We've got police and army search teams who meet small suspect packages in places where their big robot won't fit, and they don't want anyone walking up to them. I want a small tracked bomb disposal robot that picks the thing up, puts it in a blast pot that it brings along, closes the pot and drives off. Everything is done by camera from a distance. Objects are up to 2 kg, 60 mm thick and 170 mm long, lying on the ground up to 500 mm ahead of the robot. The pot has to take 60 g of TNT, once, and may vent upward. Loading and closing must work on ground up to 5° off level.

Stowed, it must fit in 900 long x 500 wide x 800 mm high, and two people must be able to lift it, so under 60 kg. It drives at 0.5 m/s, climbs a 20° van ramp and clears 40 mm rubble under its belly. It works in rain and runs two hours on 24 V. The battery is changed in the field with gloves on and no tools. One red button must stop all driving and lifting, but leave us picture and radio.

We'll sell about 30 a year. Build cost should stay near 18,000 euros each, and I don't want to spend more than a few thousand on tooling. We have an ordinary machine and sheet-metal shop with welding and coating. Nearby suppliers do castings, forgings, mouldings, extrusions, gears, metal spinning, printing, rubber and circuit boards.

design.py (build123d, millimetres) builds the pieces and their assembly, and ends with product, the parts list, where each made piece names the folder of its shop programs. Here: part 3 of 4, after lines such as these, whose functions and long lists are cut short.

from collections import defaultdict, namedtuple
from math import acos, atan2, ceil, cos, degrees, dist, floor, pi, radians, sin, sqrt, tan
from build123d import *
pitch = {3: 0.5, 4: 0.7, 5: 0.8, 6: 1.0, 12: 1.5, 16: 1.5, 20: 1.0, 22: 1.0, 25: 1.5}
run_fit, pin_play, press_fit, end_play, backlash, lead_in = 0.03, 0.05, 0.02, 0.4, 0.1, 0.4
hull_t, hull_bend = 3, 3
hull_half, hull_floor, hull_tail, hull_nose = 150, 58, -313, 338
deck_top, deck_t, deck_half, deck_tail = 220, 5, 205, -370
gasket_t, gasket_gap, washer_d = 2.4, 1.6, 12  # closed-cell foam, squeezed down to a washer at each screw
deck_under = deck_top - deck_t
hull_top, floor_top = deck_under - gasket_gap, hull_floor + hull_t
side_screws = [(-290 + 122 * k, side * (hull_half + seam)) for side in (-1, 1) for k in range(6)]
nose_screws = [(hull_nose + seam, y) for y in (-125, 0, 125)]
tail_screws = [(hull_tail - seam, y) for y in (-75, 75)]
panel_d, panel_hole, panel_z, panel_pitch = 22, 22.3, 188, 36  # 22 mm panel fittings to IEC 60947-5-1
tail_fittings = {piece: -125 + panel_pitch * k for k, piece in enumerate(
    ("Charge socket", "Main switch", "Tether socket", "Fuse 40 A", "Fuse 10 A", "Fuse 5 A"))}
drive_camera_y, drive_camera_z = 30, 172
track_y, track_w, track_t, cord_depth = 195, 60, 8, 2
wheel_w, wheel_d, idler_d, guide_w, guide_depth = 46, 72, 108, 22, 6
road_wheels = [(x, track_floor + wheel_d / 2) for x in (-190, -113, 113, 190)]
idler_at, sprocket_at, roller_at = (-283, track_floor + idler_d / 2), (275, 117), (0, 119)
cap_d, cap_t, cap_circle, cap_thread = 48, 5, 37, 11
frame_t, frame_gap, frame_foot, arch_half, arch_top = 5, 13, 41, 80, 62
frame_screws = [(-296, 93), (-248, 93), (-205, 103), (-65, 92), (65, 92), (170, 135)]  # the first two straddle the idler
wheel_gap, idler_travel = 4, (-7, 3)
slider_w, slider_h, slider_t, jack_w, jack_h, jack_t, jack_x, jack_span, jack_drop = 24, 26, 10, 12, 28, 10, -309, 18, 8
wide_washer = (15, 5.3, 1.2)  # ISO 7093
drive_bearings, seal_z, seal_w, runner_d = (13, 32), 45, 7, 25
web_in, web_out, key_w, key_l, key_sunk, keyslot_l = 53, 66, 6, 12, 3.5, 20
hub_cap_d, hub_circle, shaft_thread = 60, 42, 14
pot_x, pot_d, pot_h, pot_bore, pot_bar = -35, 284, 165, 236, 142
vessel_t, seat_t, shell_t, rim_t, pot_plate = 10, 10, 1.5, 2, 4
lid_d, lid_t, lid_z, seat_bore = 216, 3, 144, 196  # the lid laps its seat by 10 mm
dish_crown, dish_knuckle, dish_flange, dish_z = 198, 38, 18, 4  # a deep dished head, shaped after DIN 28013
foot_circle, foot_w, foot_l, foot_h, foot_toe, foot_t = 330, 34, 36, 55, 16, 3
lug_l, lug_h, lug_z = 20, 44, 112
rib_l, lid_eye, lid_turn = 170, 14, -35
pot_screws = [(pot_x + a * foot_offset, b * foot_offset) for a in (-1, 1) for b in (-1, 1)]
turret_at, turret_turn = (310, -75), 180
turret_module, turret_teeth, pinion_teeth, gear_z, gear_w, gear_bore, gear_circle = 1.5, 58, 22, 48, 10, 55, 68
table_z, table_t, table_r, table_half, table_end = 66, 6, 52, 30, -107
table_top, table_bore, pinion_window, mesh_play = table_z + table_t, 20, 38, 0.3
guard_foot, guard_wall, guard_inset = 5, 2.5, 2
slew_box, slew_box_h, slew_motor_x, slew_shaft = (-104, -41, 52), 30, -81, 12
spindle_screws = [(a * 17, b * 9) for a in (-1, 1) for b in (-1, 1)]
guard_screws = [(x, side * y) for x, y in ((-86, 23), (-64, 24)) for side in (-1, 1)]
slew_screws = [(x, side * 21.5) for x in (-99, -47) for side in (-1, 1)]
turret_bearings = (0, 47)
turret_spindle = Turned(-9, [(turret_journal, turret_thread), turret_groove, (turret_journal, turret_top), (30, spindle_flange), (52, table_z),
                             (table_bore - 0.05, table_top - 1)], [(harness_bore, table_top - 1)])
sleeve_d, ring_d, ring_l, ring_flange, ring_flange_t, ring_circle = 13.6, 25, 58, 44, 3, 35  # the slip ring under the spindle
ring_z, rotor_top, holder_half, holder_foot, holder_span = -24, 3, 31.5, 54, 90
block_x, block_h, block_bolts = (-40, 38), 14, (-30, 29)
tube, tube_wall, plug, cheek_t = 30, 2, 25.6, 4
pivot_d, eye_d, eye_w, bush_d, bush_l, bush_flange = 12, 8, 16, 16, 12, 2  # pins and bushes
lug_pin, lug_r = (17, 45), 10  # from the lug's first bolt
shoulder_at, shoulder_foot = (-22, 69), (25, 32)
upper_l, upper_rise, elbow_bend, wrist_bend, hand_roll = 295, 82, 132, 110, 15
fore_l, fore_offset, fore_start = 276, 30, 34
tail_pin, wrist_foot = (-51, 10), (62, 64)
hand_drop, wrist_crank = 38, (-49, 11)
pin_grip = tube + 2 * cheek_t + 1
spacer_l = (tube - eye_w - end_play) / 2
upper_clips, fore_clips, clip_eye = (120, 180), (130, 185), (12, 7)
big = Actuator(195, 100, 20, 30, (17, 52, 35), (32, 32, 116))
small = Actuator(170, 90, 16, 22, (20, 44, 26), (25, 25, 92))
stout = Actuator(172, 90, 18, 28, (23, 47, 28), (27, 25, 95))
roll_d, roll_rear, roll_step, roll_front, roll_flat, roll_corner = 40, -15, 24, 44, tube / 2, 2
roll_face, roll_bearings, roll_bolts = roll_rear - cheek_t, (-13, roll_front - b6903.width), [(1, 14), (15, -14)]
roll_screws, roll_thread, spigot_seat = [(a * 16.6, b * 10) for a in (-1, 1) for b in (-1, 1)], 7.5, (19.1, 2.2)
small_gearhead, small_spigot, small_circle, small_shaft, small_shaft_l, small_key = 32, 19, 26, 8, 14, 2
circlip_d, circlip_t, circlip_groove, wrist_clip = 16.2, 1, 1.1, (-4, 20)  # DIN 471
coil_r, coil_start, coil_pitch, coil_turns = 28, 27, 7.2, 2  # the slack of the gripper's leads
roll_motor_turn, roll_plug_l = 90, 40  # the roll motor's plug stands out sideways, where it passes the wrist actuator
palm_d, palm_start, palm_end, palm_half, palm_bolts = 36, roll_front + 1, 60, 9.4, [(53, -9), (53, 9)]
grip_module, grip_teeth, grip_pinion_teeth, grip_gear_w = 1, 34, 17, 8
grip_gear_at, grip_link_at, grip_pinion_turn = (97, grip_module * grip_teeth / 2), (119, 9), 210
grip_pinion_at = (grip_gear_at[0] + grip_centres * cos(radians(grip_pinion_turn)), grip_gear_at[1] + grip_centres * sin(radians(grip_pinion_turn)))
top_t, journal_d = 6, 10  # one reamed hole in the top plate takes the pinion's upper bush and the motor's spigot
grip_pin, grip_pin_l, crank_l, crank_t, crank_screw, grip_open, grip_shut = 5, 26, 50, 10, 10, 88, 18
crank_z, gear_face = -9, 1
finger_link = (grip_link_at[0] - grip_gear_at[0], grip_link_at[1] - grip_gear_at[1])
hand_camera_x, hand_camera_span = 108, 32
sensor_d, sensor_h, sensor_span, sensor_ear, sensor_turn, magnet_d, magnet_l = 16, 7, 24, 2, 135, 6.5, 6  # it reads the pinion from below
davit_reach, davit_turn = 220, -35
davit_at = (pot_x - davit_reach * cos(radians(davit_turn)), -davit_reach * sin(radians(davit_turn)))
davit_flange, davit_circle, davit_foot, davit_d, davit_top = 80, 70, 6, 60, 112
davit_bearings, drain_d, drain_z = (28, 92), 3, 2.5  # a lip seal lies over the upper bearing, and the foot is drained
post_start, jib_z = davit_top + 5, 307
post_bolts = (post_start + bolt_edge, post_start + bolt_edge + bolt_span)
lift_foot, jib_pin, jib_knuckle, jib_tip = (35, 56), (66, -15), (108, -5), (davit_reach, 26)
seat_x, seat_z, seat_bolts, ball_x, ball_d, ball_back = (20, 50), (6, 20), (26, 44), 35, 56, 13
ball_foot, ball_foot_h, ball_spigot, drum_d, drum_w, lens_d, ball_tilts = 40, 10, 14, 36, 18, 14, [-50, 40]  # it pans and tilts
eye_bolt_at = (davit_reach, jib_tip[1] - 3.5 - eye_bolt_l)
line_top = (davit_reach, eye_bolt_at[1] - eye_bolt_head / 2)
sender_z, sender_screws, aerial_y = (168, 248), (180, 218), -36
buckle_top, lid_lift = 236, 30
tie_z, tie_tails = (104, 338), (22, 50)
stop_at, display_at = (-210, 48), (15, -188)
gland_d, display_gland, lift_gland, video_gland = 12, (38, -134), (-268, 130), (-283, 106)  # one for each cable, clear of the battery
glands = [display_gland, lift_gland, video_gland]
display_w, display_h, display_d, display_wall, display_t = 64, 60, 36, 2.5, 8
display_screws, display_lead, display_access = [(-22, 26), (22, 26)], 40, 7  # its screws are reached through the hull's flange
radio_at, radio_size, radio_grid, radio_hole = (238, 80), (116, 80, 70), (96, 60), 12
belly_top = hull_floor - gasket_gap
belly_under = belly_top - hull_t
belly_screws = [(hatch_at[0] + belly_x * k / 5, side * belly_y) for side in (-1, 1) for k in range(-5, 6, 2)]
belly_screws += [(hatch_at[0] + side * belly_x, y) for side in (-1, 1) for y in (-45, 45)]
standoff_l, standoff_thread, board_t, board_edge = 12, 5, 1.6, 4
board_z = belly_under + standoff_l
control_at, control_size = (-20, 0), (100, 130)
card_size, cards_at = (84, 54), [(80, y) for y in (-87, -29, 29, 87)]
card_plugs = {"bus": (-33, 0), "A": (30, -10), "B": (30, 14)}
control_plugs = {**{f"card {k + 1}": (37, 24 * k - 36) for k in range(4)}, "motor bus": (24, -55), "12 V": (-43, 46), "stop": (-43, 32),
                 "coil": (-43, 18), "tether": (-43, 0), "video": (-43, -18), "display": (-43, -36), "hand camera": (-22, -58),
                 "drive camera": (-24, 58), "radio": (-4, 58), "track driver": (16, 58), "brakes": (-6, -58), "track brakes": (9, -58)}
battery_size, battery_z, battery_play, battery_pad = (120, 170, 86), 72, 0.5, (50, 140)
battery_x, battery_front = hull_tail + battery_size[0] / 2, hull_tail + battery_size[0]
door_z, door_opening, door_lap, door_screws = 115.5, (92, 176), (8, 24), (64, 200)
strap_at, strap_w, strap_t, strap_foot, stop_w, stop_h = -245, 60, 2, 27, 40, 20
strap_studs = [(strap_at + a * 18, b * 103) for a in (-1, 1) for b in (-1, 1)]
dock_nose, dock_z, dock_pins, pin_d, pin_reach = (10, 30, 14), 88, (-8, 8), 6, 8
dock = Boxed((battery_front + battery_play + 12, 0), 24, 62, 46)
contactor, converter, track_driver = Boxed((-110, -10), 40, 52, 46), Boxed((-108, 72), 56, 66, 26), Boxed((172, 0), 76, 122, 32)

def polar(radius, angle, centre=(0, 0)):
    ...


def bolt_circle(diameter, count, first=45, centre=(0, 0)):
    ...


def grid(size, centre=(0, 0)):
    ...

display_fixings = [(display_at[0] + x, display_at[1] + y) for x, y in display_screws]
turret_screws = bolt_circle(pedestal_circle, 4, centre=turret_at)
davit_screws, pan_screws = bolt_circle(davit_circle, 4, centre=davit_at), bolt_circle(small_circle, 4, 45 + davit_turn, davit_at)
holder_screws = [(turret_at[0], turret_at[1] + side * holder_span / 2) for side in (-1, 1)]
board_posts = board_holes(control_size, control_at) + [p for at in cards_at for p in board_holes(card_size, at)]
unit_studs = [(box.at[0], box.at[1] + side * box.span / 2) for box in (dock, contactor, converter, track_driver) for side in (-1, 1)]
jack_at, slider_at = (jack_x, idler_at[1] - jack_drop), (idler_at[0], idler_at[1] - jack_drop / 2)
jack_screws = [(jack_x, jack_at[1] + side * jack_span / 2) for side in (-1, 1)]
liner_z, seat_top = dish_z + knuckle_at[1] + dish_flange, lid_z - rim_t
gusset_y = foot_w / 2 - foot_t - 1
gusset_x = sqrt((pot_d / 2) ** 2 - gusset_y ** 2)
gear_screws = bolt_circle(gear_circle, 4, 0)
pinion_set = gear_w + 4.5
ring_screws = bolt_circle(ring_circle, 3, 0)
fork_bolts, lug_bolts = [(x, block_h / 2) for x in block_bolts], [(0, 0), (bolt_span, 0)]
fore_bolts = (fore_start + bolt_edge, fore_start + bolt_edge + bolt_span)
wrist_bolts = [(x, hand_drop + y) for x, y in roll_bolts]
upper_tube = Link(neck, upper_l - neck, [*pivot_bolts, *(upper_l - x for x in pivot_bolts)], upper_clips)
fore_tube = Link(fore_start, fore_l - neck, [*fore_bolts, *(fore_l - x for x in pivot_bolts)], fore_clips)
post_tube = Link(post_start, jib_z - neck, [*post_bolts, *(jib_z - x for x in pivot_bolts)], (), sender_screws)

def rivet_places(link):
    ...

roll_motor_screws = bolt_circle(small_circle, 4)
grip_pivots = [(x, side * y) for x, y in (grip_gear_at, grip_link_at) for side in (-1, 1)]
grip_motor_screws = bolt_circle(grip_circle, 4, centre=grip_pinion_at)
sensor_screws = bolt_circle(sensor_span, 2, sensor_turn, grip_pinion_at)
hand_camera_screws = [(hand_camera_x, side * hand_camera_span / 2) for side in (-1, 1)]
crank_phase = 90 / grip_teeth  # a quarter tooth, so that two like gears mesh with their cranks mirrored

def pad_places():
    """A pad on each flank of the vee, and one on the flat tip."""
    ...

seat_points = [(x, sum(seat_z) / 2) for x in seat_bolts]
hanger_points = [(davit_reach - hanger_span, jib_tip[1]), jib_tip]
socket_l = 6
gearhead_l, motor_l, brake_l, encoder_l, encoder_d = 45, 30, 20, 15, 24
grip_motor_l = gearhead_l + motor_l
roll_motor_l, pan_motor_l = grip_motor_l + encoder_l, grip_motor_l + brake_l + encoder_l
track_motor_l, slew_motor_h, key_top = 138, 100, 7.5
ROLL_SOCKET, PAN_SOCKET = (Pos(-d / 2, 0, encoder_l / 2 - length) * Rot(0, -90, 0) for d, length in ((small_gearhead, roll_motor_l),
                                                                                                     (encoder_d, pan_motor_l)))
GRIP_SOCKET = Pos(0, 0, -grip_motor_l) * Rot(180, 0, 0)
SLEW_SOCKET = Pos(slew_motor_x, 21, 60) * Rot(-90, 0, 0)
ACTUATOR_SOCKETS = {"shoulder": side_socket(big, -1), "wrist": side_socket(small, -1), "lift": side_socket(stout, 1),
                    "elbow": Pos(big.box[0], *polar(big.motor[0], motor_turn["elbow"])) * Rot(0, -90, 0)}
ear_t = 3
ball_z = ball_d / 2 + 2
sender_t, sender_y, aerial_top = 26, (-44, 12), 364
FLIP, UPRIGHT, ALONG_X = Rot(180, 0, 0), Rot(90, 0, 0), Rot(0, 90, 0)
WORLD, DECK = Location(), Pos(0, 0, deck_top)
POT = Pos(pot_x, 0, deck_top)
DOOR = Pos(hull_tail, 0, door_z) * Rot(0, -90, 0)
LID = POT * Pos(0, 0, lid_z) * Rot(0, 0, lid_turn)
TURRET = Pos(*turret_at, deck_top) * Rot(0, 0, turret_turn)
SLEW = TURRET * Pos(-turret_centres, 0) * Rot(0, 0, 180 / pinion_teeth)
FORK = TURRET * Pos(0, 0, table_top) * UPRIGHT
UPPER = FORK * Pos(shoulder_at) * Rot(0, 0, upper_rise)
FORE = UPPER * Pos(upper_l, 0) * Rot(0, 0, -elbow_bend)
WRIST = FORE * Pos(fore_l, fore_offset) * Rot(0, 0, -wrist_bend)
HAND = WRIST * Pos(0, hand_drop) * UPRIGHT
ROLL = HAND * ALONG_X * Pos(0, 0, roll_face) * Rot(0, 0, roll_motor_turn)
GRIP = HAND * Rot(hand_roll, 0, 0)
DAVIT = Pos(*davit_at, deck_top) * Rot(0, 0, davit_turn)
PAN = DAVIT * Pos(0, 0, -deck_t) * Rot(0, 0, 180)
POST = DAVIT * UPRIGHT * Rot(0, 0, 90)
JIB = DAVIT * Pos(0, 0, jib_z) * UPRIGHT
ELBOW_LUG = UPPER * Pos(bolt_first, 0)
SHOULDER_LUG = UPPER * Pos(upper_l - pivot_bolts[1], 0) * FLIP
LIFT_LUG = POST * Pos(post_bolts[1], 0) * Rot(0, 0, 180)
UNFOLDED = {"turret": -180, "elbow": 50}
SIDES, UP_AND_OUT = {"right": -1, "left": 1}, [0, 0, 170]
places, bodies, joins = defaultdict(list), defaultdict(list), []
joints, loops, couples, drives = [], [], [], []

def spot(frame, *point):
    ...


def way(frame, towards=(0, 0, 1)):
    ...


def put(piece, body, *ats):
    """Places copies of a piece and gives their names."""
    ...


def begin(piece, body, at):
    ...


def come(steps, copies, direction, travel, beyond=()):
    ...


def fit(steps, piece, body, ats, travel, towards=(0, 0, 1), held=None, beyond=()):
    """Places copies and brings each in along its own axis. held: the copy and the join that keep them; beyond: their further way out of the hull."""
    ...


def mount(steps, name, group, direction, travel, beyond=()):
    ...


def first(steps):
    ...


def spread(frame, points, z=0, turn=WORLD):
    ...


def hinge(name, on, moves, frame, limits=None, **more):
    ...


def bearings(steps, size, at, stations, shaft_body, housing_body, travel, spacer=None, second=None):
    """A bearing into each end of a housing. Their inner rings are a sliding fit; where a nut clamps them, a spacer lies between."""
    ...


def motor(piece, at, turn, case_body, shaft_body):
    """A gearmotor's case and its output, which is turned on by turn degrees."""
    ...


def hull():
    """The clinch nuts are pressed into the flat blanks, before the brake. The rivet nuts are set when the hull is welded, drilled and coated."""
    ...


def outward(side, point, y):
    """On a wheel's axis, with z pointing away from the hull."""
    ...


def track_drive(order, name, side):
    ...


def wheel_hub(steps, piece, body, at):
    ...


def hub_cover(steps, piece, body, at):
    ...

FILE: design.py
def running_gear(order, name, side):
    spun = track_drive(order, name, side)
    inside, face = hull_half + frame_gap, hull_half + frame_gap + frame_t
    axes = [*road_wheels, roller_at]
    frame = begin("Track frame", "chassis", Pos(0, side * (inside + frame_t / 2)) * UPRIGHT * Pos(0, 0, -frame_t / 2))
    fit(frame, "Jack block", "chassis", [outward(side, jack_at, inside - jack_t)], 15, (0, 0, -1))
    fit(frame, "Button screw M4x12", "chassis", [outward(side, p, face) for p in jack_screws], 15)
    fit(frame, "Idler slider", "chassis", [Pos(slider_at[0], side * (inside - slider_t / 2), slider_at[1]) * UPRIGHT], 15, (0, 0, side))
    # A straight key reaches the tensioner's draw screw from behind, and its clamp screw through the idler's cap
    fit(frame, "Cap screw M5x40", "chassis", [Pos(jack_x - jack_w / 2, side * (inside - jack_t / 2), jack_at[1]) * Rot(0, -90, 0)], 45)
    fit(frame, "Stub axle", "chassis", [outward(side, p, face) for p in axes], 10)
    fit(frame, "Cap screw M6x14", "chassis", [outward(side, p, inside) * FLIP for p in axes], 20)
    wheels = []
    for k, point in enumerate(axes, 1):
        at, body = outward(side, point, face + wheel_gap) * Rot(0, 0, 40 * k), f"{name} wheel {k + 1}"
        wheels.append(wheel_hub(frame, "Road wheel", body, at))
        fit(frame, "E-clip 7", "chassis", [at * Pos(0, 0, wheel_w + end_play + 0.025)], 12, (-1, 0, 0))
        hub_cover(frame, "Wheel cap", body, at)
    fit(order, "Frame spacer", "chassis", [outward(side, p, hull_half) for p in frame_screws], 20)
    mount(order, f"{name} track frame", frame, [0, side, 0], 80)
    fit(order, "Button screw M6x30", "chassis", [outward(side, p, face) for p in frame_screws], 35)
    at, body = outward(side, idler_at, face + wheel_gap), f"{name} wheel 1"
    fit(order, "Idler axle", "chassis", [at * Pos(0, 0, -wheel_gap)], 60)
    wheels.append(wheel_hub(order, "Idler", body, at))
    fit(order, "Wide washer", "chassis", [at * Pos(0, 0, wheel_w + end_play)], 12)
    fit(order, "Cap screw M5x65", "chassis", [at * Pos(0, 0, wheel_w + end_play + wide_washer[2])], 75)
    hub_cover(order, "Idler cap", body, at)
    body = f"{name} sprocket"
    driver, = fit(order, "Sprocket", body, [spun], 55)
    fit(order, "Hub cap", body, [spun], 10)
    fit(order, "Sunk screw M6x16", body, [spun * Pos(0, 0, web_out + cap_t)], 20)
    fit(order, "Bright screw M4x14", body, spread(spun, bolt_circle(hub_circle, 4), web_out + cap_t), 18)
    # The endless track is laid over sprocket and road wheels with the idler unscrewed, which then goes back in its loop
    belt, = put("Track", "chassis", Pos(0, side * track_y) * UPRIGHT)
    order.append({"put": [belt], "in_place": "wound"})
    couples.extend({"follows": joint, "drive": f"{name} track", "between": [copy, driver], "belt": belt} for joint, copy in wheels)


def belly(order):
    """It goes on last, when every lead has been plugged in through the hatch."""
    top = Pos(0, 0, belly_top)
    steps = begin("Belly plate", "chassis", Pos(0, 0, belly_under))
    for piece, points in (("Blind standoff", board_posts), ("Stud M4x15", unit_studs + strap_studs)):
        fit(steps, piece, "chassis", spread(WORLD, points, belly_under), 18, (0, 0, -1), (first(steps), "press"))
    fit(steps, "Belly gasket", "chassis", [top], 15, held=(first(steps), "glue"))
    fit(steps, "Washer M6", "chassis", spread(top, belly_screws), 15, held=(first(steps), "glue"))
    fit(steps, "Control board", "chassis", spread(WORLD, [control_at], board_z), 20)
    fit(steps, "Motor card", "chassis", spread(WORLD, cards_at, board_z), 20)
    fit(steps, "Cap screw M3x6", "chassis", spread(WORLD, board_posts, board_z + board_t), 10)
    fit(steps, "Battery tray", "chassis", [top], 20)
    contacts = [Pos(dock.at[0] + dock.length / 2 - 4, y, dock_z) * Rot(0, -90, 0) for y in dock_pins]
    come(steps, put("Battery dock", "chassis", spread(top, [dock.at])[0]) + put("Dock contact", "chassis", *contacts), [0, 0, 1], 20)
    for piece, box in (("Contactor", contactor), ("Converter", converter), ("Track driver", track_driver)):
        fit(steps, piece, "chassis", spread(top, [box.at]), 20)
    fit(steps, "Lock nut M4", "chassis", spread(top, unit_studs, ear_t), 12)
    fit(steps, "Battery strap", "chassis", [top * Pos(strap_at, 0, strap_t)], 25)
    fit(steps, "Lock nut M4", "chassis", spread(top, strap_studs, 2 * strap_t), 12)
    mount(order, "belly", steps, [0, 0, -1], battery_size[2] + 30)
    fit(order, "Button screw M5x10", "chassis", spread(WORLD, belly_screws, belly_under, FLIP), 14)


def battery(order):
    fit(order, "Battery", "chassis", [Pos(battery_x, 0, battery_z)], battery_size[0] + 10, (-1, 0, 0))
    inner = DOOR * Pos(0, 0, gasket_gap) * FLIP
    door = begin("Battery door", "chassis", DOOR * Pos(0, 0, gasket_gap))
    for piece, ats in (("Door gasket", [inner]), ("Battery pad", [inner]), ("Washer M6", spread(inner, grid(door_screws)))):
        fit(door, piece, "chassis", ats, 10, held=(first(door), "glue"))
    mount(order, "door", door, way(DOOR), 20)
    fit(order, "Thumb screw M5x10", "chassis", spread(DOOR, grid(door_screws), gasket_gap + hull_t), 14)


def panel_fitting(steps, piece, at, wall):
    fit(steps, piece, "chassis", [at], 45)
    fit(steps, "Panel nut", "chassis", [at * Pos(0, 0, -wall) * FLIP], 40)


def tail_face(y):
    return Pos(hull_tail, y, panel_z) * Rot(0, -90, 0)


def turret_base():
    steps = begin("Turret pedestal", "chassis", TURRET)
    bearings(steps, 6005, TURRET, turret_bearings, "turret", "chassis", 15, "Turret spacer")
    fit(steps, "Turret gear", "chassis", [TURRET * Pos(0, 0, gear_z)], 15)
    fit(steps, "Sunk screw M4x20", "chassis", spread(TURRET, gear_screws, gear_z + gear_w), 25)
    spindle, = fit(steps, "Turret spindle", "turret", [TURRET], 75)
    fit(steps, "Cable bush", "turret", [TURRET * Pos(0, 0, turret_spindle.start) * FLIP], 25, held=(spindle, "press"))
    fit(steps, "Lock nut KM5", "turret", [TURRET * FLIP], 15)
    return steps


def slip_ring(steps):
    at, holder = TURRET * Pos(0, 0, ring_z), begin("Ring holder", "chassis", TURRET)
    _, rotor = come(holder, put("Slip ring", "chassis", at) + put("Slip ring rotor", "turret", at), [0, 0, 1], ring_l + 15)
    joins.append([rotor, "Cable bush-1", "press"])
    fit(holder, "Cap screw M3x6", "chassis", spread(at, ring_screws, ring_flange_t), 20)
    mount(steps, "slip ring", holder, [0, 0, -1], 30)
    fit(steps, "Button screw M4x8", "chassis", spread(WORLD, holder_screws, deck_under - hull_t, FLIP), 12)


def cheeks(steps, piece, body, frame):
    fit(steps, piece, body, [frame * Pos(0, 0, tube / 2)], 10)
    fit(steps, piece, body, [frame * Pos(0, 0, -tube / 2 - cheek_t)], 10, (0, 0, -1))


def fitted_bolts(steps, body, frame, points, plates=True):
    """Shoulder screws bear the load in shear, in holes reamed through the clamped joint; washers keep the nut off the shoulder."""
    half, length = (tube / 2 + cheek_t, 40) if plates else (tube / 2, 30)
    if plates:
        fit(steps, "Washer M6", body, spread(frame, points, -half, FLIP), 12)
    fit(steps, f"Shoulder screw 6x{length}", body, spread(frame, points, -half - gasket_gap * plates, FLIP), length + 13)
    fit(steps, "Washer M6", body, spread(frame, points, half), 14)
    fit(steps, "Lock nut M5", body, spread(frame, points, half + gasket_gap), 12)


def pin(steps, body, frame, piece="Eye pin"):
    at = frame * Pos(0, 0, -tube / 2 - cheek_t)
    fit(steps, piece, body, [at], pin_grip + 6, (0, 0, -1))
    fit(steps, "E-clip 6" if piece == "Eye pin" else "E-clip 9", body, [at * Pos(0, 0, pin_grip + 0.025)], 12, (-1, 0, 0))


def eye(steps, body, frame, towards):
    """Two spacers centre an actuator's eye between its plates, and a pin takes all five."""
    fit(steps, "Eye spacer", body, [frame * Pos(0, 0, z) for z in (eye_w / 2 + end_play / 4, -eye_w / 2 - end_play / 4 - spacer_l)], 18, towards)
    pin(steps, body, frame)


def pivot_block(steps, name, body, at):
    block = begin("Pivot block", body, at)
    fit(block, "Bush", body, [at * turn * Pos(0, 0, plug / 2) for turn in (WORLD, FLIP)], 15, held=(first(block), "press"))
    mount(steps, name, block, way(at, (-1, 0, 0)), 55)


def actuator_frame(foot, head):
    return Plane(foot.position, (head.position - foot.position).normalized(), way(foot)).location


ACTUATORS = {
    "shoulder": (big, FORK * Pos(shoulder_foot), SHOULDER_LUG * Pos(lug_pin)),
    "elbow": (big, ELBOW_LUG * Pos(lug_pin), FORE * Pos(tail_pin)),
    "wrist": (small, FORE * Pos(wrist_foot), WRIST * Pos(wrist_crank)),
    "lift": (stout, LIFT_LUG * Pos(lift_foot), JIB * Pos(jib_pin)),
}
PIVOTS = {"shoulder": (UPPER, [-86, 24]), "elbow": (FORE, [-6, 104]), "wrist": (WRIST, [-30, 90]), "lift": (JIB, [0, 90])}
CASES = {name: actuator_frame(foot, head) for name, (_, foot, head) in ACTUATORS.items()}


def actuator(steps, name, on, moves, towards, rating):
    """Lays an actuator between its eyes from one side, and gives the frames of both eyes."""
    unit, foot, head = ACTUATORS[name]
    at, length = CASES[name], (head.position - foot.position).length
    parts = put(f"{name.title()} actuator", f"{name} case", at) + put(f"{name.title()} rod", f"{name} rod", at * Pos(length, 0))
    come(steps, parts, way(at, towards), 60)
    pivot, (low, high) = PIVOTS[name]
    heads = [(at.inverse() * pivot * Rot(0, 0, angle) * pivot.inverse() * head).position for angle in range(low, high + 1)]
    swings = [round(degrees(atan2(p.Y, p.X)), 1) for p in heads]
    hinge(f"{name} case", on, f"{name} case", at, [floor(min(swings)) - 1, ceil(max(swings)) + 1])
    joints.append({"name": f"{name} rod", "type": "slide", "on": f"{name} case", "moves": f"{name} rod", "at": spot(at, unit.closed, 0),
                   "axis": way(at, (1, 0, 0)),
                   "range": [round(unit.closed - length, 1), round(unit.closed + unit.stroke - length, 1)]})
    loops.append({"between": [f"{name} rod", moves], "at": spot(head, 0, 0), "axis": way(at)})
    drives.append({"joint": name, "by": parts, **rating, "brake": True})
    return at, at * Pos(length, 0)


def turntable(order):
    table = begin("Turntable", "turret", TURRET * Pos(0, 0, table_z))
    guard = begin("Gear guard", "turret", TURRET * Pos(0, 0, guard_foot))
    fit(guard, "Insert M3", "turret", spread(TURRET, guard_screws, table_z), 10, held=(first(guard), "press"))
    mount(table, "guard", guard, [0, 0, -1], 15)
    fit(table, "Sunk screw M3x10", "turret", spread(TURRET, guard_screws, table_top), 15)
    mount(order, "turntable", table, [0, 0, 1], 80)
    fork = begin("Shoulder block", "turret", TURRET * Pos(0, 0, table_top))
    fit(fork, "Cable bush", "turret", [TURRET * Pos(0, 0, table_top + block_h)], 25, held=(first(fork), "press"))
    cheeks(fork, "Shoulder fork", "turret", FORK)
    fitted_bolts(fork, "turret", FORK, fork_bolts)
    mount(order, "fork", fork, [0, 0, 1], 20)
    fit(order, "Cap screw M5x25", "turret", spread(TURRET, spindle_screws, table_top + block_h), 30)
    unit = put("Slew motor", "turret", TURRET * Pos(0, 0, table_top)) + put("Slew motor shaft", "turret pinion", SLEW * Pos(0, 0, table_top) * FLIP)
    drive = [{"put": unit}]
    pinion, = fit(drive, "Turret pinion", "turret pinion", [SLEW * Pos(0, 0, gear_z)], 25, (0, 0, -1))
    fit(drive, "Set screw M5x5", "turret pinion", [SLEW * Pos(key_top + 5, 0, gear_z + pinion_set) * ALONG_X], 12)
    mount(order, "slew drive", drive, [0, 0, 1], 110)
    fit(order, "Cap screw M4x35", "turret", spread(TURRET, slew_screws, table_top + slew_box_h), 40)
    hinge("turret", "chassis", "turret", TURRET, [-360, 0], after={"elbow": 70})
    hinge("turret pinion", "turret", "turret pinion", SLEW)
    couples.append({"follows": "turret pinion", "drive": "turret", "ratio": turret_teeth / pinion_teeth, "between": [pinion, "Turret gear-1"]})
    drives.append({"joint": "turret", "by": unit, "rated": 25, "peak": 40, "speed": 20, "brake": True})


def jaw(steps, name, side):
    """A finger on its geared crank and its link, which keep it parallel."""
    pivot, link_pivot = (GRIP * Pos(x, side * y) for x, y in (grip_gear_at, grip_link_at))
    swing, throw = Pos(0, 0, crank_z) * Rot(0, 0, side * grip_open), Pos(*polar(crank_l, side * grip_open), crank_z + crank_t / 2)
    crank, link, finger = (f"{name} {part}" for part in ("crank", "link", "finger"))
    at = pivot * throw * (WORLD if side > 0 else FLIP)
    group = begin("Finger", finger, at)
    fit(group, "Finger pad", finger, [at * place * UPRIGHT for place in pad_places()], 10, held=(first(group), "glue"))
    fit(group, "Finger crank", crank, [pivot * swing], 25, (-1, 0, 0))
    fit(group, "Finger link", link, [link_pivot * swing], 25, (-1, 0, 0))
    fit(group, "Dowel 5x26", finger, spread(at, [(0, 0), finger_link], -grip_pin_l / 2), 35, held=(first(group), "press"))
    gear, = fit(group, "Gripper gear", crank, [pivot * Pos(0, 0, gear_face) * Rot(0, 0, side * grip_open + crank_phase)], 12)
    fit(group, "Sunk screw M3x16", crank, spread(pivot * swing, [(-crank_screw, 0), (crank_screw, 0)], 0, FLIP), 20)
    mount(steps, f"{name} jaw", group, way(GRIP), 40)
    travel = sorted([0, side * (grip_shut - grip_open)])
    hinge("grip" if side > 0 else crank, "gripper", crank, pivot, travel, after=UNFOLDED)
    hinge(link, "gripper", link, link_pivot, travel)
    hinge(finger, crank, finger, pivot * throw, sorted(-a for a in travel))
    loops.append({"between": [link, finger], "at": spot(link_pivot * throw, 0, 0), "axis": way(GRIP)})
    return gear

def gripper():
    under, over, axis = -palm_half - cheek_t, palm_half + top_t, GRIP * Pos(grip_pinion_at)
    steps = begin("Gripper floor", "gripper", GRIP * Pos(0, 0, under))
    fit(steps, "Dowel 5x26", "gripper", spread(GRIP, grip_pivots, under), 10, held=(first(steps), "press"))
    fit(steps, "Pinion bush", "gripper", [axis * Pos(0, 0, under)], 10, (0, 0, -1), (first(steps), "press"))
    gears = [jaw(steps, name, side) for name, side in (("first", 1), ("second", -1))]
    fit(steps, "Link spacer", "gripper", spread(GRIP, grip_pivots[2:], gear_face + 0.1), 15)
    fit(steps, "Roll shaft", "gripper", [GRIP * ALONG_X], 30, (0, 0, -1))
    tooth = (grip_pinion_turn - grip_open - crank_phase) * grip_teeth / 360 % 1
    turn = grip_pinion_turn - 180 + (tooth - 0.5) * 360 / grip_pinion_teeth
    pinion, = fit(steps, "Gripper pinion", "grip pinion", [axis * Pos(0, 0, gear_face) * Rot(0, 0, turn)], 30)
    top = begin("Gripper top", "gripper", GRIP * Pos(0, 0, palm_half))
    fit(top, "Pinion bush", "gripper", [axis * Pos(0, 0, palm_half)], 10, (0, 0, -1), (first(top), "press"))
    unit = come(top, motor("Grip motor", axis * Pos(0, 0, over) * FLIP, -turn, "gripper", "grip pinion"), way(GRIP), 25)
    fit(top, "Sunk screw M3x12", "gripper", spread(GRIP, grip_motor_screws, palm_half, FLIP), 15)
    fit(top, "Hand camera", "gripper", [GRIP * Pos(hand_camera_x, 0, over)], 10)
    fit(top, "Cap screw M3x6", "gripper", spread(GRIP, hand_camera_screws, over + 2), 10)
    mount(steps, "gripper drive", top, way(GRIP), 30)
    fit(steps, "Shoulder screw 6x30", "gripper", spread(GRIP, palm_bolts, under, FLIP), 43)
    fit(steps, "Washer M6", "gripper", spread(GRIP, palm_bolts, over), 14)
    fit(steps, "Lock nut M5", "gripper", spread(GRIP, palm_bolts, over + gasket_gap), 12)
    below = axis * Pos(0, 0, under) * Rot(0, 0, sensor_turn) * FLIP
    _, magnet = come(steps, put("Grip sensor", "gripper", below) + put("Grip magnet", "grip pinion", below), way(below), 12)
    joins.append([magnet, pinion, "glue"])
    fit(steps, "Cap screw M3x6", "gripper", spread(GRIP, sensor_screws, under - sensor_ear, FLIP), 10)
    hinge("grip pinion", "gripper", "grip pinion", axis)
    couples.append({"follows": "second crank", "drive": "grip", "ratio": -1, "between": gears[::-1]})
    couples.append({"follows": "grip pinion", "drive": "grip", "ratio": -grip_teeth / grip_pinion_teeth, "between": [pinion, gears[0]]})
    drives.append({"joint": "grip", "by": unit, "rated": 9.5, "peak": 11, "speed": 15, "brake": True})  # its gearhead locks itself
    return steps


def hand():
    fixed, spun = HAND * ALONG_X, GRIP * ALONG_X
    steps = begin("Roll housing", "wrist", fixed)
    bearings(steps, 6803, fixed, roll_bearings, "gripper", "wrist", 15, second=6903)
    mount(steps, "gripper", gripper(), way(fixed), 70)
    fit(steps, "Circlip", "gripper", [spun * Pos(0, 0, roll_bearings[0] - (circlip_groove + circlip_t) / 2)], 10, (0, 0, -1))
    unit = motor("Roll motor", ROLL, hand_roll - roll_motor_turn, "wrist", "gripper")
    drive = [{"put": unit}]
    fit(drive, "Roll plate", "wrist", [fixed * Pos(0, 0, roll_face)], 20)
    fit(drive, "Sunk screw M3x10", "wrist", spread(fixed, roll_motor_screws, roll_rear), 15)
    mount(steps, "roll drive", drive, way(fixed, (0, 0, -1)), 20)
    fit(steps, "Cap screw M3x10", "wrist", spread(fixed, roll_screws, roll_face, FLIP), roll_motor_l + 15)
    cheeks(steps, "Wrist cheek", "wrist", WRIST)
    fitted_bolts(steps, "wrist", WRIST, wrist_bolts)
    clip = WRIST * Pos(*wrist_clip, -roll_flat - cheek_t) * Rot(0, 180, 0)
    fit(steps, "Cable clip", "wrist", [clip], 10)
    fit(steps, "Button screw M4x5", "wrist", [clip * Pos(0, 0, 2)], 16)
    hinge("wrist roll", "wrist", "gripper", fixed, [-180 - hand_roll, 180 - hand_roll], after={**UNFOLDED, "wrist": 45})
    drives.append({"joint": "wrist roll", "by": unit, "rated": 3, "peak": 4.5, "speed": 45, "brake": True})  # as the gripper's
    return steps


def begin_link(piece, body, frame, profile):
    """Begins a link with its tube and the rivet nuts in it."""
    steps = begin(piece, body, frame)
    fit(steps, "Rivet nut", body, [frame * at for at in rivet_places(profile)], 14, held=(first(steps), "crimp"))
    return steps


def clips(steps, body, frame, stations):
    ats = [frame * Pos(x, 0, -tube / 2) * Rot(0, 180, 0) for x in stations]
    fit(steps, "Cable clip", body, ats, 10)
    fit(steps, "Button screw M4x12", body, [at * Pos(0, 0, 2) for at in ats], 16)


def arm(order):
    steps = begin_link("Upper arm", "upper arm", UPPER, upper_tube)
    pivot_block(steps, "shoulder eye", "upper arm", UPPER)
    pivot_block(steps, "elbow eye", "upper arm", UPPER * Pos(upper_l, 0) * Rot(0, 0, 180))
    for frame in (ELBOW_LUG, SHOULDER_LUG):
        cheeks(steps, "Lug plate", "upper arm", frame)
    fitted_bolts(steps, "upper arm", UPPER, [(x, 0) for x in upper_tube.bolts])
    clips(steps, "upper arm", UPPER, upper_clips)
    axis = FORE * Pos(0, fore_offset)
    fore = begin_link("Forearm", "forearm", axis, fore_tube)
    fit(fore, "Tube plug", "forearm", [axis * Pos(sum(fore_bolts) / 2, 0)], 55, (-1, 0, 0))
    pivot_block(fore, "wrist eye", "forearm", axis * Pos(fore_l, 0) * Rot(0, 0, 180))
    cheeks(fore, "Elbow cheek", "forearm", FORE)
    fitted_bolts(fore, "forearm", axis, [(x, 0) for x in fore_tube.bolts[:2]])
    fitted_bolts(fore, "forearm", axis, [(x, 0) for x in fore_tube.bolts[2:]], plates=False)
    clips(fore, "forearm", axis, fore_clips)
    mount(fore, "hand", hand(), way(FORE, (1, 0, 0)), 60)
    pin(fore, "wrist", WRIST, "Pivot pin")
    foot, head = actuator(fore, "wrist", "forearm", "wrist", (0, 1, 0), {"rated": 9, "peak": 14, "speed": 15})
    eye(fore, "forearm", foot, (0, 1, 0))
    eye(fore, "wrist", head, (0, 1, 0))
    shoulder_eye, head = actuator(steps, "shoulder", "turret", "upper arm", (0, -1, 0), {"rated": 55, "peak": 65, "speed": 7})
    eye(steps, "upper arm", head, (0, -1, 0))
    mount(steps, "forearm", fore, way(UPPER, (1, 0, 0)), 80)
    pin(steps, "forearm", FORE, "Pivot pin")
    foot, head = actuator(steps, "elbow", "upper arm", "forearm", (0, 1, 0), {"rated": 45, "peak": 55, "speed": 11})
    eye(steps, "upper arm", foot, (0, 1, 0))
    eye(steps, "forearm", head, (0, 1, 0))
    mount(order, "arm", steps, [0, 0, 1], 100)
    pin(order, "turret", FORK * Pos(shoulder_at), "Pivot pin")
    eye(order, "turret", shoulder_eye, (0, -1, 0))
    hinge("shoulder", "turret", "upper arm", *PIVOTS["shoulder"], after={**UNFOLDED, "elbow": 90, "wrist": 90})
    hinge("elbow", "upper arm", "forearm", *PIVOTS["elbow"], after={"turret": -180, "wrist": 60})
    # Below -12 degrees the controller first rolls the grip motor and its lead clear of the forearm, which the motor would meet at -19
    hinge("wrist", "forearm", "wrist", *PIVOTS["wrist"], after={**UNFOLDED, "wrist roll": 90 - hand_roll})


def pot(order):
    """The vessel's seams are welded through, and the skin's with a small TIG bead. The feet are drilled afterwards, in the deck's jig."""
    steps = begin("Pot liner", "chassis", POT * Pos(0, 0, liner_z))
    liner = (first(steps), "weld")
    fit(steps, "Pot floor", "chassis", [POT * Pos(0, 0, dish_z)], 20, (0, 0, -1), liner)
    seat, = fit(steps, "Lid seat", "chassis", [POT * Pos(0, 0, seat_top - seat_t)], 20, held=liner)
    rim, = fit(steps, "Pot rim", "chassis", [POT * Pos(0, 0, lid_z)], 20, held=(seat, "weld"))
    shell, = fit(steps, "Pot shell", "chassis", [POT], pot_h, (0, 0, -1), (rim, "weld"))
    fit(steps, "Pot base", "chassis", [POT], 10, (0, 0, -1), (shell, "weld"))
    for at in (POT * Rot(0, 0, 45 + 90 * k) for k in range(4)):
        foot, = fit(steps, "Pot foot", "chassis", [at], 20, (1, 0, 0), (shell, "weld"))
        gussets = fit(steps, "Pot gusset", "chassis", [at * Pos(gusset_x, y, foot_t) * UPRIGHT for y in (-gusset_y, gusset_y + foot_t)], 45,
                      (1, 0, 0), (shell, "weld"))
        joins.extend([gusset, foot, "weld"] for gusset in gussets)
    fit(steps, "Pot lug", "chassis", [POT * Rot(0, 0, turn) * Pos(pot_d / 2, pot_plate / 2, lug_z) * UPRIGHT for turn in (0, 180)], 20, (1, 0, 0),
        (shell, "weld"))
    steps.append({"put": put("Pot filler", "chassis", POT), "in_place": "poured"})
    mount(order, "pot", steps, [0, 0, 1], 60)
    fit(order, "Bright screw M6x25", "chassis", spread(DECK, pot_screws, foot_t), 30)
    lid = begin("Lid", "lid", LID)
    fit(lid, "Lid rib", "lid", [LID * Pos(0, pot_plate / 2, lid_t) * UPRIGHT], 15, (0, 1, 0), (first(lid), "glue"))
    jaw_pin = LID * Pos(0, 0, lid_t + lid_eye)
    fit(lid, "Turnbuckle", "lid", [jaw_pin], 20)
    fit(lid, "Thumb screw M5x16", "lid", [jaw_pin * UPRIGHT * Pos(0, 0, 7)], 20)
    mount(order, "lid", lid, [0, 0, 1], 90)


SENDER = DAVIT * Rot(0, 0, 180) * Pos(tube / 2, 0)


def ball_camera(steps, at):
    middle = at * Pos(0, 0, ball_z)
    base, ball, drum = come(steps, put("Camera base", "jib", at) + put("Ball camera", "camera", middle) + put("Camera eye", "camera eye", middle),
                            way(at), 15)
    hinge("camera pan", "jib", "camera", at, [-170, 170])
    hinge("camera tilt", "camera", "camera eye", middle * UPRIGHT, ball_tilts)
    drives.extend({"joint": joint, "by": by, "rated": 0.03, "peak": 0.05, "speed": 90} for joint, by in (("camera pan", [base, ball]),
                                                                                                         ("camera tilt", [ball, drum])))


def davit(order):
    steps = begin("Davit pedestal", "chassis", DAVIT)
    bearings(steps, 6004, DAVIT, davit_bearings, "davit", "chassis", 45, "Davit spacer")
    fit(steps, "Shaft seal", "chassis", [DAVIT * Pos(0, 0, davit_top - seal_w)], 12, held=(first(steps), "press"))
    fit(steps, "Davit spindle", "davit", [DAVIT], 115)
    fit(steps, "Lock nut KM4", "davit", [DAVIT * Pos(0, 0, davit_bearings[0]) * FLIP], 35)
    mount(order, "davit base", steps, [0, 0, 1], 180)
    fit(order, "Button screw M4x12", "chassis", spread(DECK, davit_screws, davit_foot), pot_h + 15)
    post = begin_link("Davit post", "davit", POST, post_tube)
    pivot_block(post, "jib eye", "davit", POST * Pos(jib_z, 0) * Rot(0, 0, 180))
    fitted_bolts(post, "davit", POST, [(x, 0) for x in post_tube.bolts[2:]], plates=False)
    sender, = fit(post, "Video sender", "davit", [SENDER], 15, (1, 0, 0))
    fit(post, "Button screw M4x35", "davit", [SENDER * Pos(sender_t, 0, z) * ALONG_X for z in sender_screws], 40)
    mount(order, "post", post, [0, 0, 1], 60)
    cheeks(order, "Davit lug", "davit", LIFT_LUG)
    fitted_bolts(order, "davit", POST, [(x, 0) for x in post_bolts])
    foot, head = actuator(order, "lift", "davit", "jib", (1, 0, 0), {"rated": 10, "peak": 14, "speed": 15})
    eye(order, "davit", foot, (-1, 0, 0))
    jib = begin("Camera seat", "jib", JIB)
    top = JIB * Pos(ball_x, seat_z[1]) * Rot(-90, 0, 0)
    ball_camera(jib, top * Pos(-ball_back, 0))
    fit(jib, "Button screw M6x20", "jib", [top * Pos(0, 0, seat_z[0] - seat_z[1]) * FLIP], 25)
    cheeks(jib, "Jib plate", "jib", JIB)
    fit(jib, "Jib spacer", "jib", spread(JIB, [jib_knuckle], -tube / 2), 30, (0, -1, 0))
    fit(jib, "Hanger block", "jib", [JIB], 30, (0, -1, 0))
    bolts, half = [*seat_points, jib_knuckle, *hanger_points], tube / 2 + cheek_t
    fit(jib, "Cap screw M5x45", "jib", spread(JIB, bolts, -half, FLIP), 48)
    fit(jib, "Lock nut M5", "jib", spread(JIB, bolts, half), 12)
    fit(jib, "Eye bolt", "jib", [JIB * Pos(eye_bolt_at) * UPRIGHT], 15)
    mount(order, "jib", jib, [0, 0, 1], 50)
    pin(order, "jib", JIB, "Pivot pin")
    eye(order, "jib", head, (1, 0, 0))
    for piece, body, host, at in (("Long tie", "chassis", first(steps), DAVIT * Pos(0, 0, tie_z[0])),
                                  ("Short tie", "davit", sender, DAVIT * Pos(8 - tube / 2 - sender_t, aerial_y, tie_z[1]))):
        tie, = put(piece, body, at * Rot(0, 0, 180 - davit_turn))
        order.append({"put": [tie], "in_place": "tied"})
        joins.append([tie, host, "tie"])
    hinge("pan", "chassis", "davit", DAVIT, [-170, 170], after={**UNFOLDED, "lift": lid_lift})
    # With the lid on its line the controller stops the jib at 45 degrees; the rest is for the camera, with the lid's thumb screw out
    hinge("lift", "davit", "jib", *PIVOTS["lift"], after=UNFOLDED)
    # The line, a braided cord tied through the eye bolt, has no winch: its range is what the turnbuckle takes up by hand
    joints.append({"name": "line", "type": "cord", "on": "jib", "moves": "lid", "at": spot(JIB, *line_top), "axis": [0, 0, -1], "range": [-15, 0]})


def deck(order):
    steps = begin("Deck", "chassis", Pos(0, 0, deck_under))
    mount(steps, "turret base", turret_base(), [0, 0, 1], 25)
    fit(steps, "Button screw M6x16", "chassis", spread(WORLD, turret_screws, deck_under, FLIP), 20)
    slip_ring(steps)
    pan = come(steps, motor("Pan motor", PAN, 180, "chassis", "davit"), [0, 0, -1], 25)
    fit(steps, "Cap screw M3x10", "chassis", spread(DECK, pan_screws), 14)
    drives.append({"joint": "pan", "by": pan, "rated": 3, "peak": 4.5, "speed": 30, "brake": True})
    panel_fitting(steps, "Stop button", DECK * Pos(stop_at), deck_t)
    fit(steps, "Gland M12", "chassis", spread(DECK, glands), 12)
    fit(steps, "Radio", "chassis", [DECK * Pos(radio_at)], 15)
    fit(steps, "Button screw M4x12", "chassis", spread(WORLD, grid(radio_grid, radio_at), deck_under, FLIP), 16)
    display = begin("Display housing", "chassis", DECK * Pos(display_at))
    fit(display, "Insert M3", "chassis", spread(DECK, display_fixings, 0, FLIP), 10, held=(first(display), "press"))
    fit(display, "Display", "chassis", [DECK * Pos(display_at) * Pos(0, display_wall + display_t / 2 + 0.2)], display_h, (0, 0, -1))
    mount(steps, "display", display, [0, 0, 1], 15)
    fit(steps, "Sunk screw M3x10", "chassis", spread(WORLD, display_fixings, deck_under, FLIP), 14)
    fit(order, "Deck gasket", "chassis", [Pos(0, 0, hull_top)], 15, held=(first(order), "glue"))
    fit(order, "Washer M6", "chassis", spread(WORLD, side_screws + nose_screws + tail_screws + pot_screws, hull_top), 15)
    mount(order, "deck", steps, [0, 0, 1], 110)
    fit(order, "Sunk screw M5x20", "chassis", spread(DECK, side_screws + nose_screws + tail_screws), 25)


def robot():
    order = hull()
    for name, side in SIDES.items():
        running_gear(order, name, side)
    for piece, y in tail_fittings.items():
        panel_fitting(order, piece, tail_face(y), hull_t)
    panel_fitting(order, "Drive camera", Pos(hull_nose, drive_camera_y, drive_camera_z) * ALONG_X, hull_t)
    deck(order)
    pot(order)
    davit(order)
    turntable(order)
    arm(order)
    belly(order)
    battery(order)
    return order


# ---- Cables: each is a list of corners (body, point), rounded to three and a half diameters or more
# Plugs and ring terminals are left off, and so is the 200 mm loop in each cable that lets the belly plate down
# The slip ring's leads are threaded up the spindle bare and get their M8 plugs on the arm; leads through glands get theirs in the hull

def corners(body, frame, *points):
    return [(body, (frame * Pos(*p)).position) for p in points]


def fixed(*points):
    return corners("chassis", WORLD, *points)


def cable(d, route, finish="black rubber"):
    legs, through = [b - a for (_, a), (_, b) in zip(route, route[1:])], []
    rooms = [leg.length / max((k > 0) + (k < len(legs) - 1), 1) for k, leg in enumerate(legs)]
    backs = [0, *(min(3.5 * max(d, 4) * max(1, tan(radians(a.get_angle(b) / 2))), *rooms[k:k + 2]) for k, (a, b) in enumerate(zip(legs, legs[1:]))), 0]
    for k, ((body, a), (ahead, b)) in enumerate(zip(route, route[1:])):
        heading = legs[k].normalized()
        through.append([body, a + heading * backs[k], heading])
        if legs[k].length - backs[k] - backs[k + 1] > 1:
            through.append([ahead, b - heading * backs[k + 1], heading])
    return {"d": d, "finish": finish, "through": [[body, [round(v, 2) for v in p], [round(v, 3) for v in heading]] for body, p, heading in through]}


def alongside(route, offset):
    """A route that keeps its place in a bundle round every corner."""
    point, out = route[0][1] + Vector(offset), [(route[0][0], route[0][1] + Vector(offset))]
    for k in range(1, len(route)):
        heading = (route[k][1] - route[k - 1][1]).normalized()
        mitre = heading + ((route[k + 1][1] - route[k][1]).normalized() if k + 1 < len(route) else heading)
        point = point + heading * ((route[k][1] - point).dot(mitre) / heading.dot(mitre))
        out.append((route[k][0], point))
    return out


def rising(point, z, height):
    """Up from a plug or terminal."""
    return fixed((*point, z), (*point, height))


def control(name, height, ahead=0, aside=0):
    x, y = control_plugs[name]
    return rising((control_at[0] + x + ahead, control_at[1] + y + aside), board_z + board_t, height)


def card(number, name, height):
    return rising([a + b for a, b in zip(cards_at[number - 1], card_plugs[name])], board_z + board_t, height)


def terminal(box, dx, dy, height):
    return rising((box.at[0] + dx, box.at[1] + dy), belly_top + box.height, height)


def plugged(body, socket, lead=26):
    """Straight into a motor's or an actuator's socket."""
    return corners(body, socket, (0, 0, socket_l + lead), (0, 0, socket_l - 4))


def coiled(d, before, shift, quarters, after):
    """Loose turns round the roll housing take up the wrist's roll: they close to 22 mm radius one way and open to 38 the other."""
    lead, turns = cable(d, before), []
    for k in range(quarters + 1):
        at = HAND * Rot(135 - 90 * k, 0, 0) * Pos(coil_start + shift + coil_pitch * k / 4, coil_r)
        heading = Vector(way(at, (coil_pitch, 0, -2 * pi * coil_r))).normalized()
        turns.append(["wrist" if 2 * k <= quarters else "gripper", spot(at, 0, 0), [round(v, 3) for v in heading]])
    return {**lead, "through": lead["through"] + turns + cable(d, after)["through"]}


def turret_cables():
    """From the boards to the slip ring's stator."""
    height, stator = 160, turret_at[0] - ring_d / 2 + 1
    trunk = fixed((165, turret_at[1], height), (stator, turret_at[1], height))
    plugs = [card(number, name, height + rise) for number, rise in ((1, -10), (2, 0), (3, 12)) for name in "AB"]
    lanes = [(0, *polar(radius, angle)) for radius, angle in ((4.1, 240), (4.1, 300), (0, 0), (4.1, 0), (4.1, 120), (4.1, 60))]
    return [*(cable(4, plug + alongside(trunk, lane)) for plug, lane in zip(plugs, lanes)),
            cable(3, control("hand camera", height) + fixed((40, turret_at[1] - 4.1, height)) + alongside(trunk, (0, -4.1, 0))),
            cable(3, control("brakes", height + 9, -2.5) + fixed((40, turret_at[1], height + 9), (stator, turret_at[1], height + 9)))]


def arm_cables():
    """Seven cables rise from the slip ring's rotor through the spindle, leave the fork on the near side and are clipped along the links."""
    out, clipped, run = -tube / 2 - 27, -tube / 2 - clip_eye[1], clip_eye[0]
    line = fore_offset + run
    trunk = (corners("turret", TURRET, (0, 0, rotor_top)) + corners("turret", FORK, (0, 36), (10, 36, out))
             + corners("upper arm", UPPER, (5, -12, out - 8), (75, run, out), (100, run, clipped), (200, run, clipped), (225, run, out),
                       (upper_l + 15, run + 10, out - 6))
             + corners("forearm", FORE, (60, line, out), (110, line, clipped), (205, line, clipped), (240, line, out)))
    lanes = [alongside(trunk, (*polar(4.1, angle), 0)) for angle in (270, 150, 30, 210, 90, 330)]
    sockets = {name: (f"{name} case", CASES[name] * at) for name, at in ACTUATOR_SOCKETS.items()}
    eye_y, eye_z = -roll_flat - cheek_t - clip_eye[1], hand_drop - wrist_clip[1] - run

    def to_hand(shift):
        return corners("wrist", HAND, (-16, out - 6, hand_drop + 6 + shift), (-46 + shift, eye_y, eye_z + shift),
                       (wrist_clip[0] + 7, eye_y, eye_z + shift), (wrist_clip[0] + 17, eye_y - 3, eye_z + shift))

    over, under = palm_half + top_t, -palm_half - cheek_t - sensor_h / 2
    grip_socket, (sensor_x, sensor_y) = GRIP * Pos(*grip_pinion_at, over) * FLIP * GRIP_SOCKET, polar(sensor_d / 2, 75, grip_pinion_at)
    roll_plug = plugged("wrist", ROLL * ROLL_SOCKET, roll_plug_l)
    plug_x, plug_y, _ = (HAND.inverse() * Pos(roll_plug[0][1])).position
    return [
        cable(4, lanes[0][:3] + plugged("turret", TURRET * Pos(0, 0, table_top) * SLEW_SOCKET)),
        cable(4, lanes[1][:3] + plugged(*sockets["shoulder"])),
        cable(4, lanes[2][:4] + plugged(*sockets["elbow"])),
        cable(4, lanes[3][:9] + plugged(*sockets["wrist"])),
        cable(4, lanes[4] + corners("wrist", HAND, (-20, plug_y, 10), (plug_x, plug_y, 42)) + roll_plug),
        coiled(4, lanes[5] + to_hand(2), 0, 4 * coil_turns, corners("gripper", GRIP, (48, 4, 50), (48, 4, over + grip_motor_l + socket_l + 14))
               + plugged("gripper", grip_socket, 14)),
        cable(3, corners("gripper", GRIP, (sensor_x, sensor_y, under), (sensor_x + 5, 33, under), (sensor_x - 8, 33, 30),
                         (sensor_x, 26, over + grip_motor_l + socket_l + 10)) + plugged("gripper", grip_socket, 10)),
        coiled(3, trunk + to_hand(-2), coil_pitch / 2, 4 * coil_turns - 1,
               corners("gripper", GRIP, (50, -31, 24), (62, -26, 64), (115, 0, 70), (115, 0, over + 24))),
    ]


def davit_cables():
    """Each of two cables arches out of its gland, dips to shed the rain, and makes a loose turn round the pedestal, which takes up the pan."""
    height = 168

    def up(gland, shift):
        (x, y), crest, dip = gland, deck_top + 50, deck_top + 6
        loop = [(x, y, height), (x, y, crest), (x, y + 28, crest), (x, y + 28, dip), (x + 8, lift_gland[1] + 60 + shift, dip)]
        turn = [(*polar(davit_d / 2 + 12, 110 - 52 * k), 58 + 8 * k + shift) for k in range(5)]
        return fixed(*loop) + corners("chassis", DAVIT, *turn[:2]) + corners("davit", DAVIT, *turn[2:])

    pan, brake_z = plugged("chassis", PAN * PAN_SOCKET, 55), deck_under - grip_motor_l - brake_l / 2
    return [
        cable(4, card(4, "A", pan[0][1].Z) + pan),
        cable(3, control("brakes", brake_z, 2.5) + fixed((-20, 108, brake_z), (davit_at[0] + 60, davit_at[1], brake_z),
                                                         (davit_at[0] + small_gearhead / 2, davit_at[1], brake_z))),
        cable(4, card(4, "B", height) + fixed((-180, 98, height), (-245, 98, height)) + up(lift_gland, -2.5) + corners("davit", DAVIT, (-16, -52, 112))
              + plugged("lift case", CASES["lift"] * ACTUATOR_SOCKETS["lift"])),
        cable(4, control("video", height) + fixed((-84, -4, height), (-84, 90, height), (-245, 90, height)) + up(video_gland, 2.5)
              + corners("davit", DAVIT, (-26, -34, 116), (-28, -25, sender_z[0]))),
        cable(3, corners("davit", DAVIT, (-30, 0, sender_z[1]), (-42, 0, jib_z + 15))
              + corners("jib", JIB, (-25, seat_z[1] + ball_foot_h / 2), (ball_x - ball_back - ball_foot / 2, seat_z[1] + ball_foot_h / 2))),
    ]


def hull_cables():
    high, low = 182, 174  # under the cross members and over the battery

    def tail(piece, aside=0, height=panel_z):
        """Into the back of a fitting in the tail."""
        y, back = tail_fittings[piece] + aside, hull_tail + (28 if "socket" in piece else 40)
        lead = [(back + 30, y, panel_z)] if height == panel_z else [(back + 36, y, height), (back + 14, y, panel_z)]
        return fixed(*lead, (back, y, panel_z))

    def link(d, a, b, finish="black rubber"):
        return cable(d, a + b[::-1], finish)

    red, display_y = "red rubber", display_at[1] + display_wall + display_t + 0.2
    return [
        cable(7, terminal(dock, 2, dock_pins[0], panel_z) + tail("Fuse 40 A", 4), red),
        link(7, tail("Fuse 40 A", -4)[::-1], tail("Main switch", 4)[::-1], red),
        cable(7, terminal(contactor, -10, -12, high) + fixed((-195, -93, high)) + tail("Main switch", -4), red),
        link(7, terminal(contactor, 10, -12, high), terminal(track_driver, -25, 0, high), red),
        cable(5, terminal(contactor, 10, 12, low) + fixed((-135, 15, low)) + tail("Fuse 10 A", -4, low), red),
        cable(5, control("motor bus", low) + fixed((-70, 23, low)) + tail("Fuse 10 A", 4, low), red),
        cable(4, terminal(contactor, -10, 0, high) + fixed((-150, 31, high), (-222, 31, high)) + tail("Fuse 5 A", -4), red),
        cable(4, terminal(converter, 0, -4, high) + fixed((-218, 68, high)) + tail("Fuse 5 A", 4), red),
        link(3, terminal(converter, 16, -12, 125), control("12 V", 125)),
        link(3, terminal(contactor, 16, 0, 135), control("coil", 135)),
        *[link(2, control("stop", 162 + y, aside=y), rising((stop_at[0], stop_at[1] + 3 * y), deck_top - 40, 162 + y), "yellow rubber")
          for y in (-1.25, 1.25)],
        link(7, terminal(dock, 2, dock_pins[1], 128) + fixed((-135, -70, 128), (-90, -122, 128), (147, -122, 128)),
             terminal(track_driver, -25, -40, 128)),
        link(5, terminal(track_driver, -25, -24, 140), control("motor bus", 140, aside=-5)),
        link(4, terminal(track_driver, -25, 24, 150), terminal(converter, -16, 18, 150)),
        cable(4, terminal(dock, -2, -20, 168) + tail("Charge socket", 0, 168)),
        cable(4, control("tether", low) + fixed((-100, tail_fittings["Tether socket"], low)) + tail("Tether socket", 0, low)),
        *[link(5, control(f"card {k}", 125), card(k, "bus", 125), "grey rubber") for k in (1, 2, 3, 4)],
        link(3, control("track driver", 142), terminal(track_driver, -17, 40, 142), "grey rubber"),
        *[link(7, terminal(track_driver, 17, side * 26, 180), rising((sprocket_at[0], side * 26), sprocket_at[1] + 22.5, 180)) for side in (-1, 1)],
        *[link(3, control("track brakes", 186, -side * 2.5) + fixed((20, side * 36, 186)),
               rising((sprocket_at[0], side * 36), sprocket_at[1] + 22.5, 186))
          for side in (-1, 1)],
        link(4, control("radio", low), rising(radio_at, deck_top, low)),
        cable(3, control("drive camera", 186) + fixed((230, 55, 186), (hull_nose - 45, drive_camera_y + 12, drive_camera_z),
                                                      (hull_nose - 26, drive_camera_y, drive_camera_z))),
        cable(3, control("display", 140) + fixed((-60, -85, 140), (*display_gland, 140), (*display_gland, deck_top + display_lead),
                                                 (display_gland[0], display_y, deck_top + display_lead))),
    ]


def wiring():
    line = cable(4, corners("jib", JIB, line_top) + corners("lid", POT, (0, 0, buckle_top)))
    return [line, *hull_cables(), *turret_cables(), *arm_cables(), *davit_cables()]


def made(material, finish, *names):
    return {name: {"folder": name.lower().replace(" ", "_"), "material": material, "finish": finish} for name in names}


def unit(label, finish, grams, *threads, material="aluminium"):
    return {"bought": label, "finish": finish, "material": material, "grams": grams, **({"threads": list(threads)} if threads else {})}


def thread(d, start, end, male=False):
    return {"male": male, "d": d, "pitch": pitch[d], "from": list(start), "to": list(end)}


def gearmotor_parts(name, label, finish, grams, circle=None, size=None):
    holes = [thread(size, (x, y, 0), (x, y, -2 * size - 1)) for x, y in bolt_circle(circle, 4)] if circle else []
    return {name: unit(label, finish, grams, *holes), f"{name} shaft": unit(label, "steel", round(grams / 40), material="steel")}


def actuator_parts(name, label, grams):
    label += ", self-locking lead screw, potentiometer and end switches"
    return {f"{name} actuator": unit(label, SATIN, round(0.8 * grams)), f"{name} rod": unit(label, "chrome", round(0.2 * grams))}


def standard():
    """The standard parts, by the names of their pieces."""
    kinds = {"Cap screw": "ISO4762", "Button screw": "ISO7380", "Bright screw": "ISO7380", "Sunk screw": "ISO10642", "Set screw": "ISO4026",
             "Lock nut": "ISO10511", "Clinch nut": "CLINCH", "Washer": "ISO7089", "Stud": "STUD", "Dowel": "ISO2338", "E-clip": "DIN6799",
             "Gland": "GLAND", "Inner ring": "BEARING", "Outer ring": "BEARING"}
    dark = {"Cap screw": "blackened steel", "Button screw": "blackened steel", "Sunk screw": "blackened steel", "Gland": "black plastic",
            "Bright screw": "stainless steel"}
    split = {name: name.rpartition(" ")[::2] for name in places}
    return {name: {"bought": f"{kinds[kind]} {size}", **({"finish": dark[kind]} if kind in dark else {})}
            for name, (kind, size) in split.items() if kind in kinds}


GLOSS, SATIN = "#171415 paint", "#242224 paint"
SLIP_RING = "capsule slip ring, 36 ways of 2 A, with absolute angle sensor"
DOCK = "blind-mate connector for the pack, 60 A, with charge pins"  # the charge pins are left off
ENCODER = "multi-turn absolute SSI encoder, 5 V 100 mA"
GRIP_SENSOR = "Hall angle sensor 5 V 15 mA, with its magnet on a plug"
BALL = "ball camera with pan and tilt servo motors, 12 V 3 W, RS-485"
PANEL = thread(panel_d, (0, 0, 0), (0, 0, -16), True)
